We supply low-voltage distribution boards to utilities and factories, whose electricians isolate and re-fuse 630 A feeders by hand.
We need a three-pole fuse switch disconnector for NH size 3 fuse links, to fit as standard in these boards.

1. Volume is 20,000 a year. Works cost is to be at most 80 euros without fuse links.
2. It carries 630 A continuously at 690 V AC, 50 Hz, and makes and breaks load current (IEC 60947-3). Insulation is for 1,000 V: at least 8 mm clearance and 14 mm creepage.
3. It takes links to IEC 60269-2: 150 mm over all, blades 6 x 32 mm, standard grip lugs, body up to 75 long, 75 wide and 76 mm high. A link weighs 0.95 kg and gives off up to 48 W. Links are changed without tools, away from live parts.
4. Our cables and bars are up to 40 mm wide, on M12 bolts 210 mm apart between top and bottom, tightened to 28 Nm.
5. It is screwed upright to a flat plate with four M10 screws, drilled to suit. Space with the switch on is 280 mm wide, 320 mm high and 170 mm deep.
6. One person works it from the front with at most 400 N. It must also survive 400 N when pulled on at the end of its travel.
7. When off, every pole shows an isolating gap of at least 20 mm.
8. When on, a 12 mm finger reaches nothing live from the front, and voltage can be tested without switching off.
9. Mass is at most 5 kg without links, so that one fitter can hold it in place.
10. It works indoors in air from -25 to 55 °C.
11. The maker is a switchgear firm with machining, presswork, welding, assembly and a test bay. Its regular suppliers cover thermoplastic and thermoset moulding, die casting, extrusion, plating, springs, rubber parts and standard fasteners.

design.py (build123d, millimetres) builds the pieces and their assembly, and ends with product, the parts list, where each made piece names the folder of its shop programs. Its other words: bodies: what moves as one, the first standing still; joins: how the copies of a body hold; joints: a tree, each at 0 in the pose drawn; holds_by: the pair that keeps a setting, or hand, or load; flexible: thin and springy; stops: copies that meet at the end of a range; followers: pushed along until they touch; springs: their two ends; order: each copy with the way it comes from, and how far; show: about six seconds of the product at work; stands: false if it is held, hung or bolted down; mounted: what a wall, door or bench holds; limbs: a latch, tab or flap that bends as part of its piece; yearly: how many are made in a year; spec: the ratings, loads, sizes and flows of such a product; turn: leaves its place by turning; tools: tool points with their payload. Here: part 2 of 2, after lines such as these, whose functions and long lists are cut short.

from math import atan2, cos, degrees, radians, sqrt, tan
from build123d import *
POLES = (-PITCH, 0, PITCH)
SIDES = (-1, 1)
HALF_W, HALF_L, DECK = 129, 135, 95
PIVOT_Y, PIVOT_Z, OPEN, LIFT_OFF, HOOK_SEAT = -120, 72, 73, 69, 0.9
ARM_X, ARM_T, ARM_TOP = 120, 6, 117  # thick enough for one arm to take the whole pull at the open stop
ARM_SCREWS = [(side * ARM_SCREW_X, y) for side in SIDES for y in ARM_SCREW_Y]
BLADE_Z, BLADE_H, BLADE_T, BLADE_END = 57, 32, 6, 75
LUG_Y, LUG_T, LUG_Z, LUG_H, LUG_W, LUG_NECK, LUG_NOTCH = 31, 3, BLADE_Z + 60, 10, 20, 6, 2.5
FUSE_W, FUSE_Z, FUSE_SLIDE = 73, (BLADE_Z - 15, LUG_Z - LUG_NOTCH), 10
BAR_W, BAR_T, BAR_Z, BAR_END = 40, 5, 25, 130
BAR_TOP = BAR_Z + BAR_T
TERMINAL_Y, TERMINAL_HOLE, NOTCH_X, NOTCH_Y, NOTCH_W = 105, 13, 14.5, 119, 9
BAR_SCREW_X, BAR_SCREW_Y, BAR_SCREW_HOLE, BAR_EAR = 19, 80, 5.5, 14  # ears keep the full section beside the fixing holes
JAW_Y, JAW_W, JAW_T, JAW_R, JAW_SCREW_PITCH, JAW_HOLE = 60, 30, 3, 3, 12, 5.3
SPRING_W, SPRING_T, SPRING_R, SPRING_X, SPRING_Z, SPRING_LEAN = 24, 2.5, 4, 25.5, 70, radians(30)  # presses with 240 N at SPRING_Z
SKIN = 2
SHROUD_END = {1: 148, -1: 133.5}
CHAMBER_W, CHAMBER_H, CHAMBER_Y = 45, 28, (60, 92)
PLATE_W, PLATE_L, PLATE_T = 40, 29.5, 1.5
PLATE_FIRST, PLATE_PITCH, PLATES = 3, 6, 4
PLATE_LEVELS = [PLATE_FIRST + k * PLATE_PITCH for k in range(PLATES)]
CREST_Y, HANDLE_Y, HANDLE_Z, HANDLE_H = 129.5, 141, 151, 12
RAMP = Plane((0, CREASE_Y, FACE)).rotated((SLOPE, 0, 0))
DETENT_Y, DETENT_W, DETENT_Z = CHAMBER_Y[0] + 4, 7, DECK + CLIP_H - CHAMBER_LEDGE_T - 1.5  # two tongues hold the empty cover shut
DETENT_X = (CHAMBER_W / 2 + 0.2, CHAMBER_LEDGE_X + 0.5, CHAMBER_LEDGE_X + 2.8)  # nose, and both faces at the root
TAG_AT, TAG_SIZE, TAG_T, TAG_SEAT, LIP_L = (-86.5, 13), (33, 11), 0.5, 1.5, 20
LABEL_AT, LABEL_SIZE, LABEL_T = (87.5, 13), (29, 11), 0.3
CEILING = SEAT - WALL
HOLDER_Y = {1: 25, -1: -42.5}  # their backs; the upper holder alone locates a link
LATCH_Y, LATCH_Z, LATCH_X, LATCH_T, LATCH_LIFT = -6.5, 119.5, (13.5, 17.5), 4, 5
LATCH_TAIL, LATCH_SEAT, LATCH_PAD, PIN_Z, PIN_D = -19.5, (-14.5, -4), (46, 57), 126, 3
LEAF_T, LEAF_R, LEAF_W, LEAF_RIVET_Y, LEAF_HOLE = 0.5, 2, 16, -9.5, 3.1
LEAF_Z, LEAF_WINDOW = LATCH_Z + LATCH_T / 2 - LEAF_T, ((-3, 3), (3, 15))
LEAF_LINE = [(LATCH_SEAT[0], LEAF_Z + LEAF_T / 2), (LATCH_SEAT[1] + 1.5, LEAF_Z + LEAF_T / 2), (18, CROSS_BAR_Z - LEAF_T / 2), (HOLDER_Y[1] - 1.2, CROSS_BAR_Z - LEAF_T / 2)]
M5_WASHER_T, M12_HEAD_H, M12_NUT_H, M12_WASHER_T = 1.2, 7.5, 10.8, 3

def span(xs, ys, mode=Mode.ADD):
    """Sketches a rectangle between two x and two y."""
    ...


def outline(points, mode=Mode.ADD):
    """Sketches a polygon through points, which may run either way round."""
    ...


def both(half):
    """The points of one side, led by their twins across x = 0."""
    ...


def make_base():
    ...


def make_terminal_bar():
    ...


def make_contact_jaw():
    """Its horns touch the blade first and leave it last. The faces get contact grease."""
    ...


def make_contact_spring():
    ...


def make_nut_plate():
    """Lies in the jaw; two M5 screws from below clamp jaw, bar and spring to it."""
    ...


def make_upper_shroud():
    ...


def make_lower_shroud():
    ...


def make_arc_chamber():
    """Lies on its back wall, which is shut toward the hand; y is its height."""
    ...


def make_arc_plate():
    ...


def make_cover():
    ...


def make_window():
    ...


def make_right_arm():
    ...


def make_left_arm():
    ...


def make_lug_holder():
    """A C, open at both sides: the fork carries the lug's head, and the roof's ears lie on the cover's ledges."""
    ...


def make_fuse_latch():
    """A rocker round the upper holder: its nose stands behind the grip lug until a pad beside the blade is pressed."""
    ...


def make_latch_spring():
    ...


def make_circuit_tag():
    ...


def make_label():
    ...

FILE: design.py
def make_fuse_link():
    with BuildPart() as fuse:
        with BuildSketch(Plane.XZ) as body:
            span((-FUSE_W / 2, FUSE_W / 2), FUSE_Z)
            fillet(body.vertices(), 6)
        extrude(amount=LUG_Y, both=True)
        with BuildSketch(Plane.XZ.offset(LUG_Y)) as plate:  # end plate and grip lug
            span((3 - FUSE_W / 2, FUSE_W / 2 - 3), (FUSE_Z[0] + 3, FUSE_Z[1] - 3))
            fillet(plate.vertices(), 5)
            outline(both([(LUG_W / 2, LUG_Z + LUG_H), (LUG_W / 2, LUG_Z), (LUG_NECK / 2, LUG_Z), (LUG_NECK / 2, LUG_Z - LUG_NOTCH), (LUG_W / 2, LUG_Z - LUG_NOTCH), (LUG_W / 2, BLADE_Z)]))
        extrude(amount=LUG_T)
        with BuildSketch(Plane.XZ.offset(LUG_Y + LUG_T)), Locations((0, sum(FUSE_Z) / 2)), GridLocations(54, 54, 2, 2):  # the plate's screw heads
            Circle(4)
        extrude(amount=3)
        with BuildSketch(Plane.XZ.offset(LUG_Y)) as blade:
            span((-BLADE_T / 2, BLADE_T / 2), (BLADE_Z, BLADE_Z + BLADE_H))
            chamfer(blade.vertices().group_by(Axis.Y)[0], 2)
        extrude(amount=BLADE_END - LUG_Y)
        mirror(about=Plane.XZ)
    return fuse.part


def screw(d, length, head_d, head_h, recess):
    with BuildPart() as part:
        with BuildSketch():
            Circle(head_d / 2)
        extrude(amount=head_h)
        fillet(part.edges().sort_by(Axis.Z)[-1], head_h / 4)
        with BuildSketch():
            Circle(d / 2)
        extrude(amount=-length)
        if recess:
            with BuildSketch(Plane.XY.offset(head_h)):
                RegularPolygon(recess / 2, 6, major_radius=False)
            extrude(amount=-head_h / 2, mode=Mode.SUBTRACT)
    return part.part


def hexagon(flats, height, d, length=0):
    """A nut, or with a length a bolt."""
    with BuildPart() as part:
        with BuildSketch():
            RegularPolygon(flats / 2, 6, major_radius=False)
        extrude(amount=height)
        with BuildSketch():
            Circle(d / 2)
        extrude(amount=-length or height, mode=Mode.ADD if length else Mode.SUBTRACT)
    return part.part


def washer(bore, outside, thickness):
    with BuildPart() as part:
        with BuildSketch():
            Circle(outside / 2)
            Circle(bore / 2, mode=Mode.SUBTRACT)
        extrude(amount=thickness)
    return part.part


def rivet(d, grip):
    with BuildPart() as part:
        with BuildSketch(Plane.XZ):
            with BuildLine():
                TangentArc((0, 0.6 * d), (0.875 * d, 0), tangent=(1, 0))
                Polyline((0.875 * d, 0), (d / 2, 0), (d / 2, -grip / 2), (0, -grip / 2), (0, 0.6 * d))
            make_face()
        revolve(axis=Axis.Z)
        mirror(about=Plane.XY.offset(-grip / 2))
    return part.part


# Contacts 1 to 3 are at the handle, 4 to 6 at the hinge
CONTACTS = [Pos(x, 0) * Rot(Z=turn) for turn in (0, 180) for x in POLES]

if __name__ == "__main__":
    bar, jaw, spring = make_terminal_bar(), make_contact_jaw(), make_contact_spring()
    chamber, plate, fuse = make_arc_chamber(), make_arc_plate(), make_fuse_link()
    holder, latch, leaf, leaf_rivet = make_lug_holder(), make_fuse_latch(), make_latch_spring(), rivet(3, LATCH_T)
    nut_plate, jaw_screw, jaw_washer = make_nut_plate(), screw(5, 20, 8.5, 5, 4), washer(5.3, 11, M5_WASHER_T)
    bolt, nut = hexagon(18, M12_HEAD_H, 12, 40), hexagon(18, M12_NUT_H, 12)
    lock_washer, plain_washer = washer(13, 29, M12_WASHER_T), washer(13, 37, M12_WASHER_T)
    tapping_screw, latch_pin = screw(4.8, 19, 9.1, 4, 3), screw(3, 8, 5.2, 1.8, 0)
    jaw_screws = [at * Pos(0, JAW_Y + side * JAW_SCREW_PITCH / 2, BAR_Z - SPRING_T - M5_WASHER_T) for at in CONTACTS for side in SIDES]
    assembly = Compound(children=[
        Location() * make_base(),  # Base-1
        *[at * bar for at in CONTACTS],  # Terminal bar
        *[at * Pos(0, JAW_Y) * jaw for at in CONTACTS],  # Contact jaw
        *[at * Pos(0, JAW_Y) * spring for at in CONTACTS],  # Contact spring
        *[at * Pos(0, JAW_Y, BAR_TOP + JAW_T) * nut_plate for at in CONTACTS],  # Nut plate
        *[at * jaw_washer for at in jaw_screws],  # Jaw lock washer
        *[at * Rot(X=180) * jaw_screw for at in jaw_screws],  # Jaw screw
        *[at * Pos(side * BAR_SCREW_X, BAR_SCREW_Y, BAR_TOP) * tapping_screw for at in CONTACTS for side in SIDES],  # Bar screw
        *[at * Pos(0, TERMINAL_Y, BAR_Z) * Rot(X=180) * bolt for at in CONTACTS],  # Terminal bolt
        *[at * Pos(0, TERMINAL_Y, BAR_TOP + M12_WASHER_T) * lock_washer for at in CONTACTS],  # Terminal lock washer
        *[at * Pos(0, TERMINAL_Y, BAR_TOP) * plain_washer for at in CONTACTS],  # Terminal washer
        *[at * Pos(0, TERMINAL_Y, BAR_TOP + 2 * M12_WASHER_T) * nut for at in CONTACTS],  # Terminal nut
        Location() * make_upper_shroud(),  # Upper shroud-1
        Rot(Z=180) * make_lower_shroud(),  # Lower shroud-1
        *[Pos(x, CHAMBER_Y[1], DECK) * Rot(X=90) * chamber for x in POLES],  # Arc chamber
        *[Pos(x, CHAMBER_Y[1] - SKIN - PLATE_L, DECK + level) * plate for x in POLES for level in PLATE_LEVELS],  # Arc plate
        Location() * make_cover(),  # Cover-1
        Location() * make_window(),  # Window-1
        Location() * make_left_arm(),  # Left arm-1
        Location() * make_right_arm(),  # Right arm-1
        *[Pos(x, y, ARM_TOP - ARM_T) * Rot(X=180) * tapping_screw for x, y in ARM_SCREWS],  # Arm screw
        *[Pos(x, HOLDER_Y[1]) * holder for x in POLES],  # Upper holder
        *[Pos(x, HOLDER_Y[-1]) * holder for x in POLES],  # Lower holder
        *[Pos(x, 0) * latch for x in POLES],  # Fuse latch
        *[Pos(x, 0) * leaf for x in POLES],  # Latch spring
        *[Pos(x, LEAF_RIVET_Y, LEAF_Z + LEAF_T) * leaf_rivet for x in POLES],  # Latch rivet
        *[Pos(x + side * LATCH_X[1], LATCH_Y, PIN_Z) * Rot(Y=90 * side) * latch_pin for x in POLES for side in SIDES],  # Latch pin
        *[Pos(x, 0) * fuse for x in POLES],  # Fuse link
        RAMP.location * Pos(*TAG_AT, -TAG_SEAT) * make_circuit_tag(),  # Circuit tag-1
        RAMP.location * Pos(*LABEL_AT, -LABEL_T) * make_label(),  # Label-1
    ])


def copies(name, count, group=1):
    """The names of the copies in a group of count."""
    return [f"{name}-{count * (group - 1) + k + 1}" for k in range(count)]


def put(names, way, travel):
    return {"put": names, "from": way, "travel": travel}


UP, DOWN, THREE, SIX = [0, 0, 1], [0, 0, -1], (1, 2, 3), range(1, 7)
HINGE = {"at": [0, PIVOT_Y, PIVOT_Z], "axis": [1, 0, 0]}
DETENTS = {"left detent": -1, "right detent": 1}
BLACK = {"material": "PA6-GF30 V0", "finish": "#1c1d20 plastic"}
PLATED = {"material": "structural steel S355", "finish": "zinc steel"}

product = {
    "name": "NH3 fuse switch disconnector, three-pole, 630 A",
    "yearly": 20000,
    "pieces": {
        "Base": {"folder": "base", "material": "BMC", "finish": "#cfcec6 plastic"},
        "Terminal bar": {"folder": "terminal_bar", "material": "copper ETP", "finish": "silver"},
        "Contact jaw": {"folder": "contact_jaw", "material": "copper ETP", "finish": "silver"},
        "Contact spring": {"folder": "contact_spring", "material": "steel C45", "finish": "zinc steel"},
        "Nut plate": {"folder": "nut_plate", **PLATED},
        "Upper shroud": {"folder": "upper_shroud", **BLACK},
        "Lower shroud": {"folder": "lower_shroud", **BLACK},
        "Arc chamber": {"folder": "arc_chamber", **BLACK},
        "Arc plate": {"folder": "arc_plate", **PLATED, "material": "steel DC01"},
        "Cover": {"folder": "cover", "material": "PA6-GF30 V0", "finish": "#333437 plastic"},
        "Window": {"folder": "window", "material": "PC V0", "finish": "#f4f4f4 frosted clear"},  # polished clear over the three poles
        "Left arm": {"folder": "left_arm", **PLATED},
        "Right arm": {"folder": "right_arm", **PLATED},
        "Upper holder": {"folder": "lug_holder", **PLATED},
        "Lower holder": {"folder": "lug_holder", **PLATED},
        "Fuse latch": {"folder": "fuse_latch", **BLACK},
        "Latch spring": {"folder": "latch_spring", "material": "stainless spring steel 301", "finish": "stainless steel", "flexible": True},
        "Circuit tag": {"folder": "circuit_tag", "material": "card", "finish": "#f0e2c4 card", "flexible": True},
        "Label": {"folder": "label", "material": "PET", "finish": "#f0c419 plastic"},
        "Fuse link": {"bought": "NH3 fuse link gG 630 A 690 V, IEC 60269-2", "material": "steatite", "finish": "#d9d7d0 ceramic", "grams": 950},  # fitted by the user
        "Latch rivet": {"bought": "RIVET 3x4"},
        "Jaw screw": {"bought": "ISO4762 M5x20"},
        "Jaw lock washer": {"bought": "conical spring washer M5, DIN 6796, 5.3 x 11 x 1.2", "material": "spring steel", "finish": "zinc steel", "grams": 0.7},  # drawn pressed flat
        "Bar screw": {"bought": "TAPPING 4.8x19"},
        "Terminal bolt": {"bought": "ISO4017 M12x40"},
        "Terminal lock washer": {"bought": "conical spring washer M12, DIN 6796, 13 x 29 x 3", "material": "spring steel", "finish": "zinc steel", "grams": 12},  # drawn pressed flat
        "Terminal washer": {"bought": "large or penny washer ISO7093 M12, 37 x 3, zinc steel", "material": "mild steel", "finish": "zinc steel", "grams": 22.2},
        "Terminal nut": {"bought": "ISO4032 M12"},
        "Arm screw": {"bought": "TAPPING 4.8x19"},
        "Latch pin": {"bought": "grooved pin 3 x 8, round head, steel, ISO 8746", "material": "mild steel", "finish": "zinc steel", "grams": 0.6},
    },
    "bodies": {  # a fuse link moves with the cover, but slides out of it while its latch is pressed
        "base": ["Base-1"],
        "cover": ["Cover-1", "Window-1", "Left arm-1", "Right arm-1", "Circuit tag-1", "Label-1", *copies("Arm screw", 4),
                  *copies("Upper holder", 3), *copies("Lower holder", 3), *copies("Fuse link", 3)],
        **{f"latch {n}": [f"Fuse latch-{n}", f"Latch spring-{n}", f"Latch rivet-{n}", *copies("Latch pin", 2, n)] for n in THREE},
    },
    "joins": [
        ["Upper shroud-1", "Base-1", "snap"], ["Lower shroud-1", "Base-1", "snap"], ["Window-1", "Cover-1", "snap"], ["Label-1", "Cover-1", "glue"],
        *[[name, "Upper shroud-1", "snap"] for name in copies("Arc chamber", 3)],
        *[[name, f"Fuse latch-{n}", "press"] for n in THREE for name in copies("Latch pin", 2, n)],  # by three ridges 3.2 across, drawn plain
    ],
    "joints": [
        # Shut, the jaws' friction and two detents hold the cover; just short of the open stop it can be lifted off toward the handle end
        {"name": "cover", "type": "hinge", "on": "base", "moves": "cover", **HINGE, "range": [0, OPEN], "holds_by": "hand"},
        *[{"name": f"latch {n}", "type": "hinge", "on": "cover", "moves": f"latch {n}", "at": [x, LATCH_Y, PIN_Z], "axis": [1, 0, 0], "range": [0, LATCH_LIFT]}
          for n, x in zip(THREE, POLES)],
    ],
    "stops": [
        {"joint": "cover", "at": 0, "between": ["Cover-1", "Base-1"]},
        {"joint": "cover", "at": OPEN, "between": ["Right arm-1", "Base-1"]},  # and the left arm alike
        *[{"joint": f"latch {n}", "at": angle, "between": [f"Fuse latch-{n}", "Cover-1"]} for n in THREE for angle in (0, LATCH_LIFT)],
    ],
    "limbs": [{"name": name, "of": "Cover-1", "at": [side * sum(DETENT_X[1:]) / 2, DETENT_Y, CEILING], "axis": [0, -side, 0], "range": [0, 4],
               "box": [[side * DETENT_X[1] - 4, DETENT_Y - DETENT_W, DETENT_Z - 7], [side * DETENT_X[1] + 4, DETENT_Y + DETENT_W, CEILING - 0.5]]} for name, side in DETENTS.items()],
    "followers": [{"joint": name, "between": [name, "Arc chamber-2"], "toward": -1} for name in DETENTS],
    "springs": [{"copy": f"Latch spring-{n}", "from": [f"latch {n}", [x, *LEAF_LINE[0]]], "to": ["cover", [x, *LEAF_LINE[-1]]]} for n, x in zip(THREE, POLES)],
    "order": [
        {"put": ["Base-1"]},
        put(copies("Terminal bolt", 6), UP, 100),
        *[step for n in SIX for step in (
            {"group": f"contact {n}", "steps": [
                {"put": [f"Terminal bar-{n}"]},
                put([f"Contact jaw-{n}"], UP, 10),
                put([f"Contact spring-{n}"], [0, -1 if n in THREE else 1, 0], 40),  # spread by a tool as it slides on
                put([f"Nut plate-{n}"], [0, -1 if n in THREE else 1, 0], 40),
                put(copies("Jaw lock washer", 2, n), DOWN, 10),
                put(copies("Jaw screw", 2, n), DOWN, 25)]},
            put([f"@contact {n}"], UP, 100))],
        put(copies("Bar screw", 12), UP, 100),
        put(copies("Terminal washer", 6), UP, 100),
        put(copies("Terminal lock washer", 6), UP, 100),
        put(copies("Terminal nut", 6), UP, 100),
        put(["Upper shroud-1"], UP, 100),
        put(["Lower shroud-1"], UP, 100),
        *[step for n in THREE for step in (
            {"group": f"chamber {n}", "steps": [{"put": [f"Arc chamber-{n}"]}, put(copies("Arc plate", PLATES, n), [0, -1, 0], 40)]},
            put([f"@chamber {n}"], UP, 40))],
        {"group": "cover", "steps": [
            {"put": ["Cover-1"]},
            {"put": copies("Upper holder", 3) + copies("Lower holder", 3), "path": [[0, 9, 0], [0, 0, -100]]},
            *[step for n in THREE for step in (
                {"group": f"rocker {n}", "steps": [{"put": [f"Fuse latch-{n}"]}, put([f"Latch spring-{n}"], UP, 20), put([f"Latch rivet-{n}"], UP, 25)]},
                put([f"@rocker {n}"], DOWN, 100),
                {"put": [f"Latch pin-{2 * n - 1}"], "path": [[-8.5, 0, 0], [0, 0, -100]]},
                {"put": [f"Latch pin-{2 * n}"], "path": [[8.5, 0, 0], [0, 0, -100]]})],
            put(["Window-1"], UP, 20),
            put(["Left arm-1", "Right arm-1"], DOWN, 100),
            put(copies("Arm screw", 4), DOWN, 100),
            {"put": ["Circuit tag-1"], "path": [[30, 0, 2], [0, 0, 20]]},
            put(["Label-1"], UP, 20),
            *[{"put": [f"Fuse link-{n}"], "path": [[0, FUSE_SLIDE, 0], [0, 0, -110]]} for n in THREE]]},
        {"put": ["@cover"], "turn": {**HINGE, "angle": LIFT_OFF}, "path": [[0, 2, 0.6], [0, 2, 0.3], [0, 3, 0], [0, 6, -1.3], [0, 34, 0], [0, 0, 100]]},
    ],
    "show": [
        {"move": {"cover": OPEN}, "seconds": 2},
        {"move": {f"latch {n}": LATCH_LIFT for n in THREE}, "seconds": 1},
        {"move": {f"latch {n}": 0 for n in THREE}, "seconds": 1},
        {"move": {"cover": 0}, "seconds": 2},
    ],
    "stands": False,
    "mounted": ["Base-1"],
    "spec": {  # 50 kA is conditional on the fuses, at 500 V; IP20 is from the front with the cover shut
        "volts": 690, "amps": 630, "hz": 50, "ka": 50, "bil_kv": 8, "watts_lost": 49, "ip": 20, "celsius": [-25, 55],
        "size": [2 * HALF_W, HALF_L + SHROUD_END[1], HANDLE_Z],
        "loads": [{"joint": "cover", "newtons": 400}, {"on": "Upper holder-2", "newtons": 225, "way": DOWN}, {"on": "Lower holder-2", "newtons": 150, "way": DOWN}],
        "mates": [["Contact jaw-2", "NH3 base"], ["Fuse link-2", "NH3 fuse"], ["Terminal bolt-2", "stud M12"]],
        "swap": {"pull": UP, "grip": "Cover-1", "release": "latch 2", "live": False, "tools": False},
    },
}
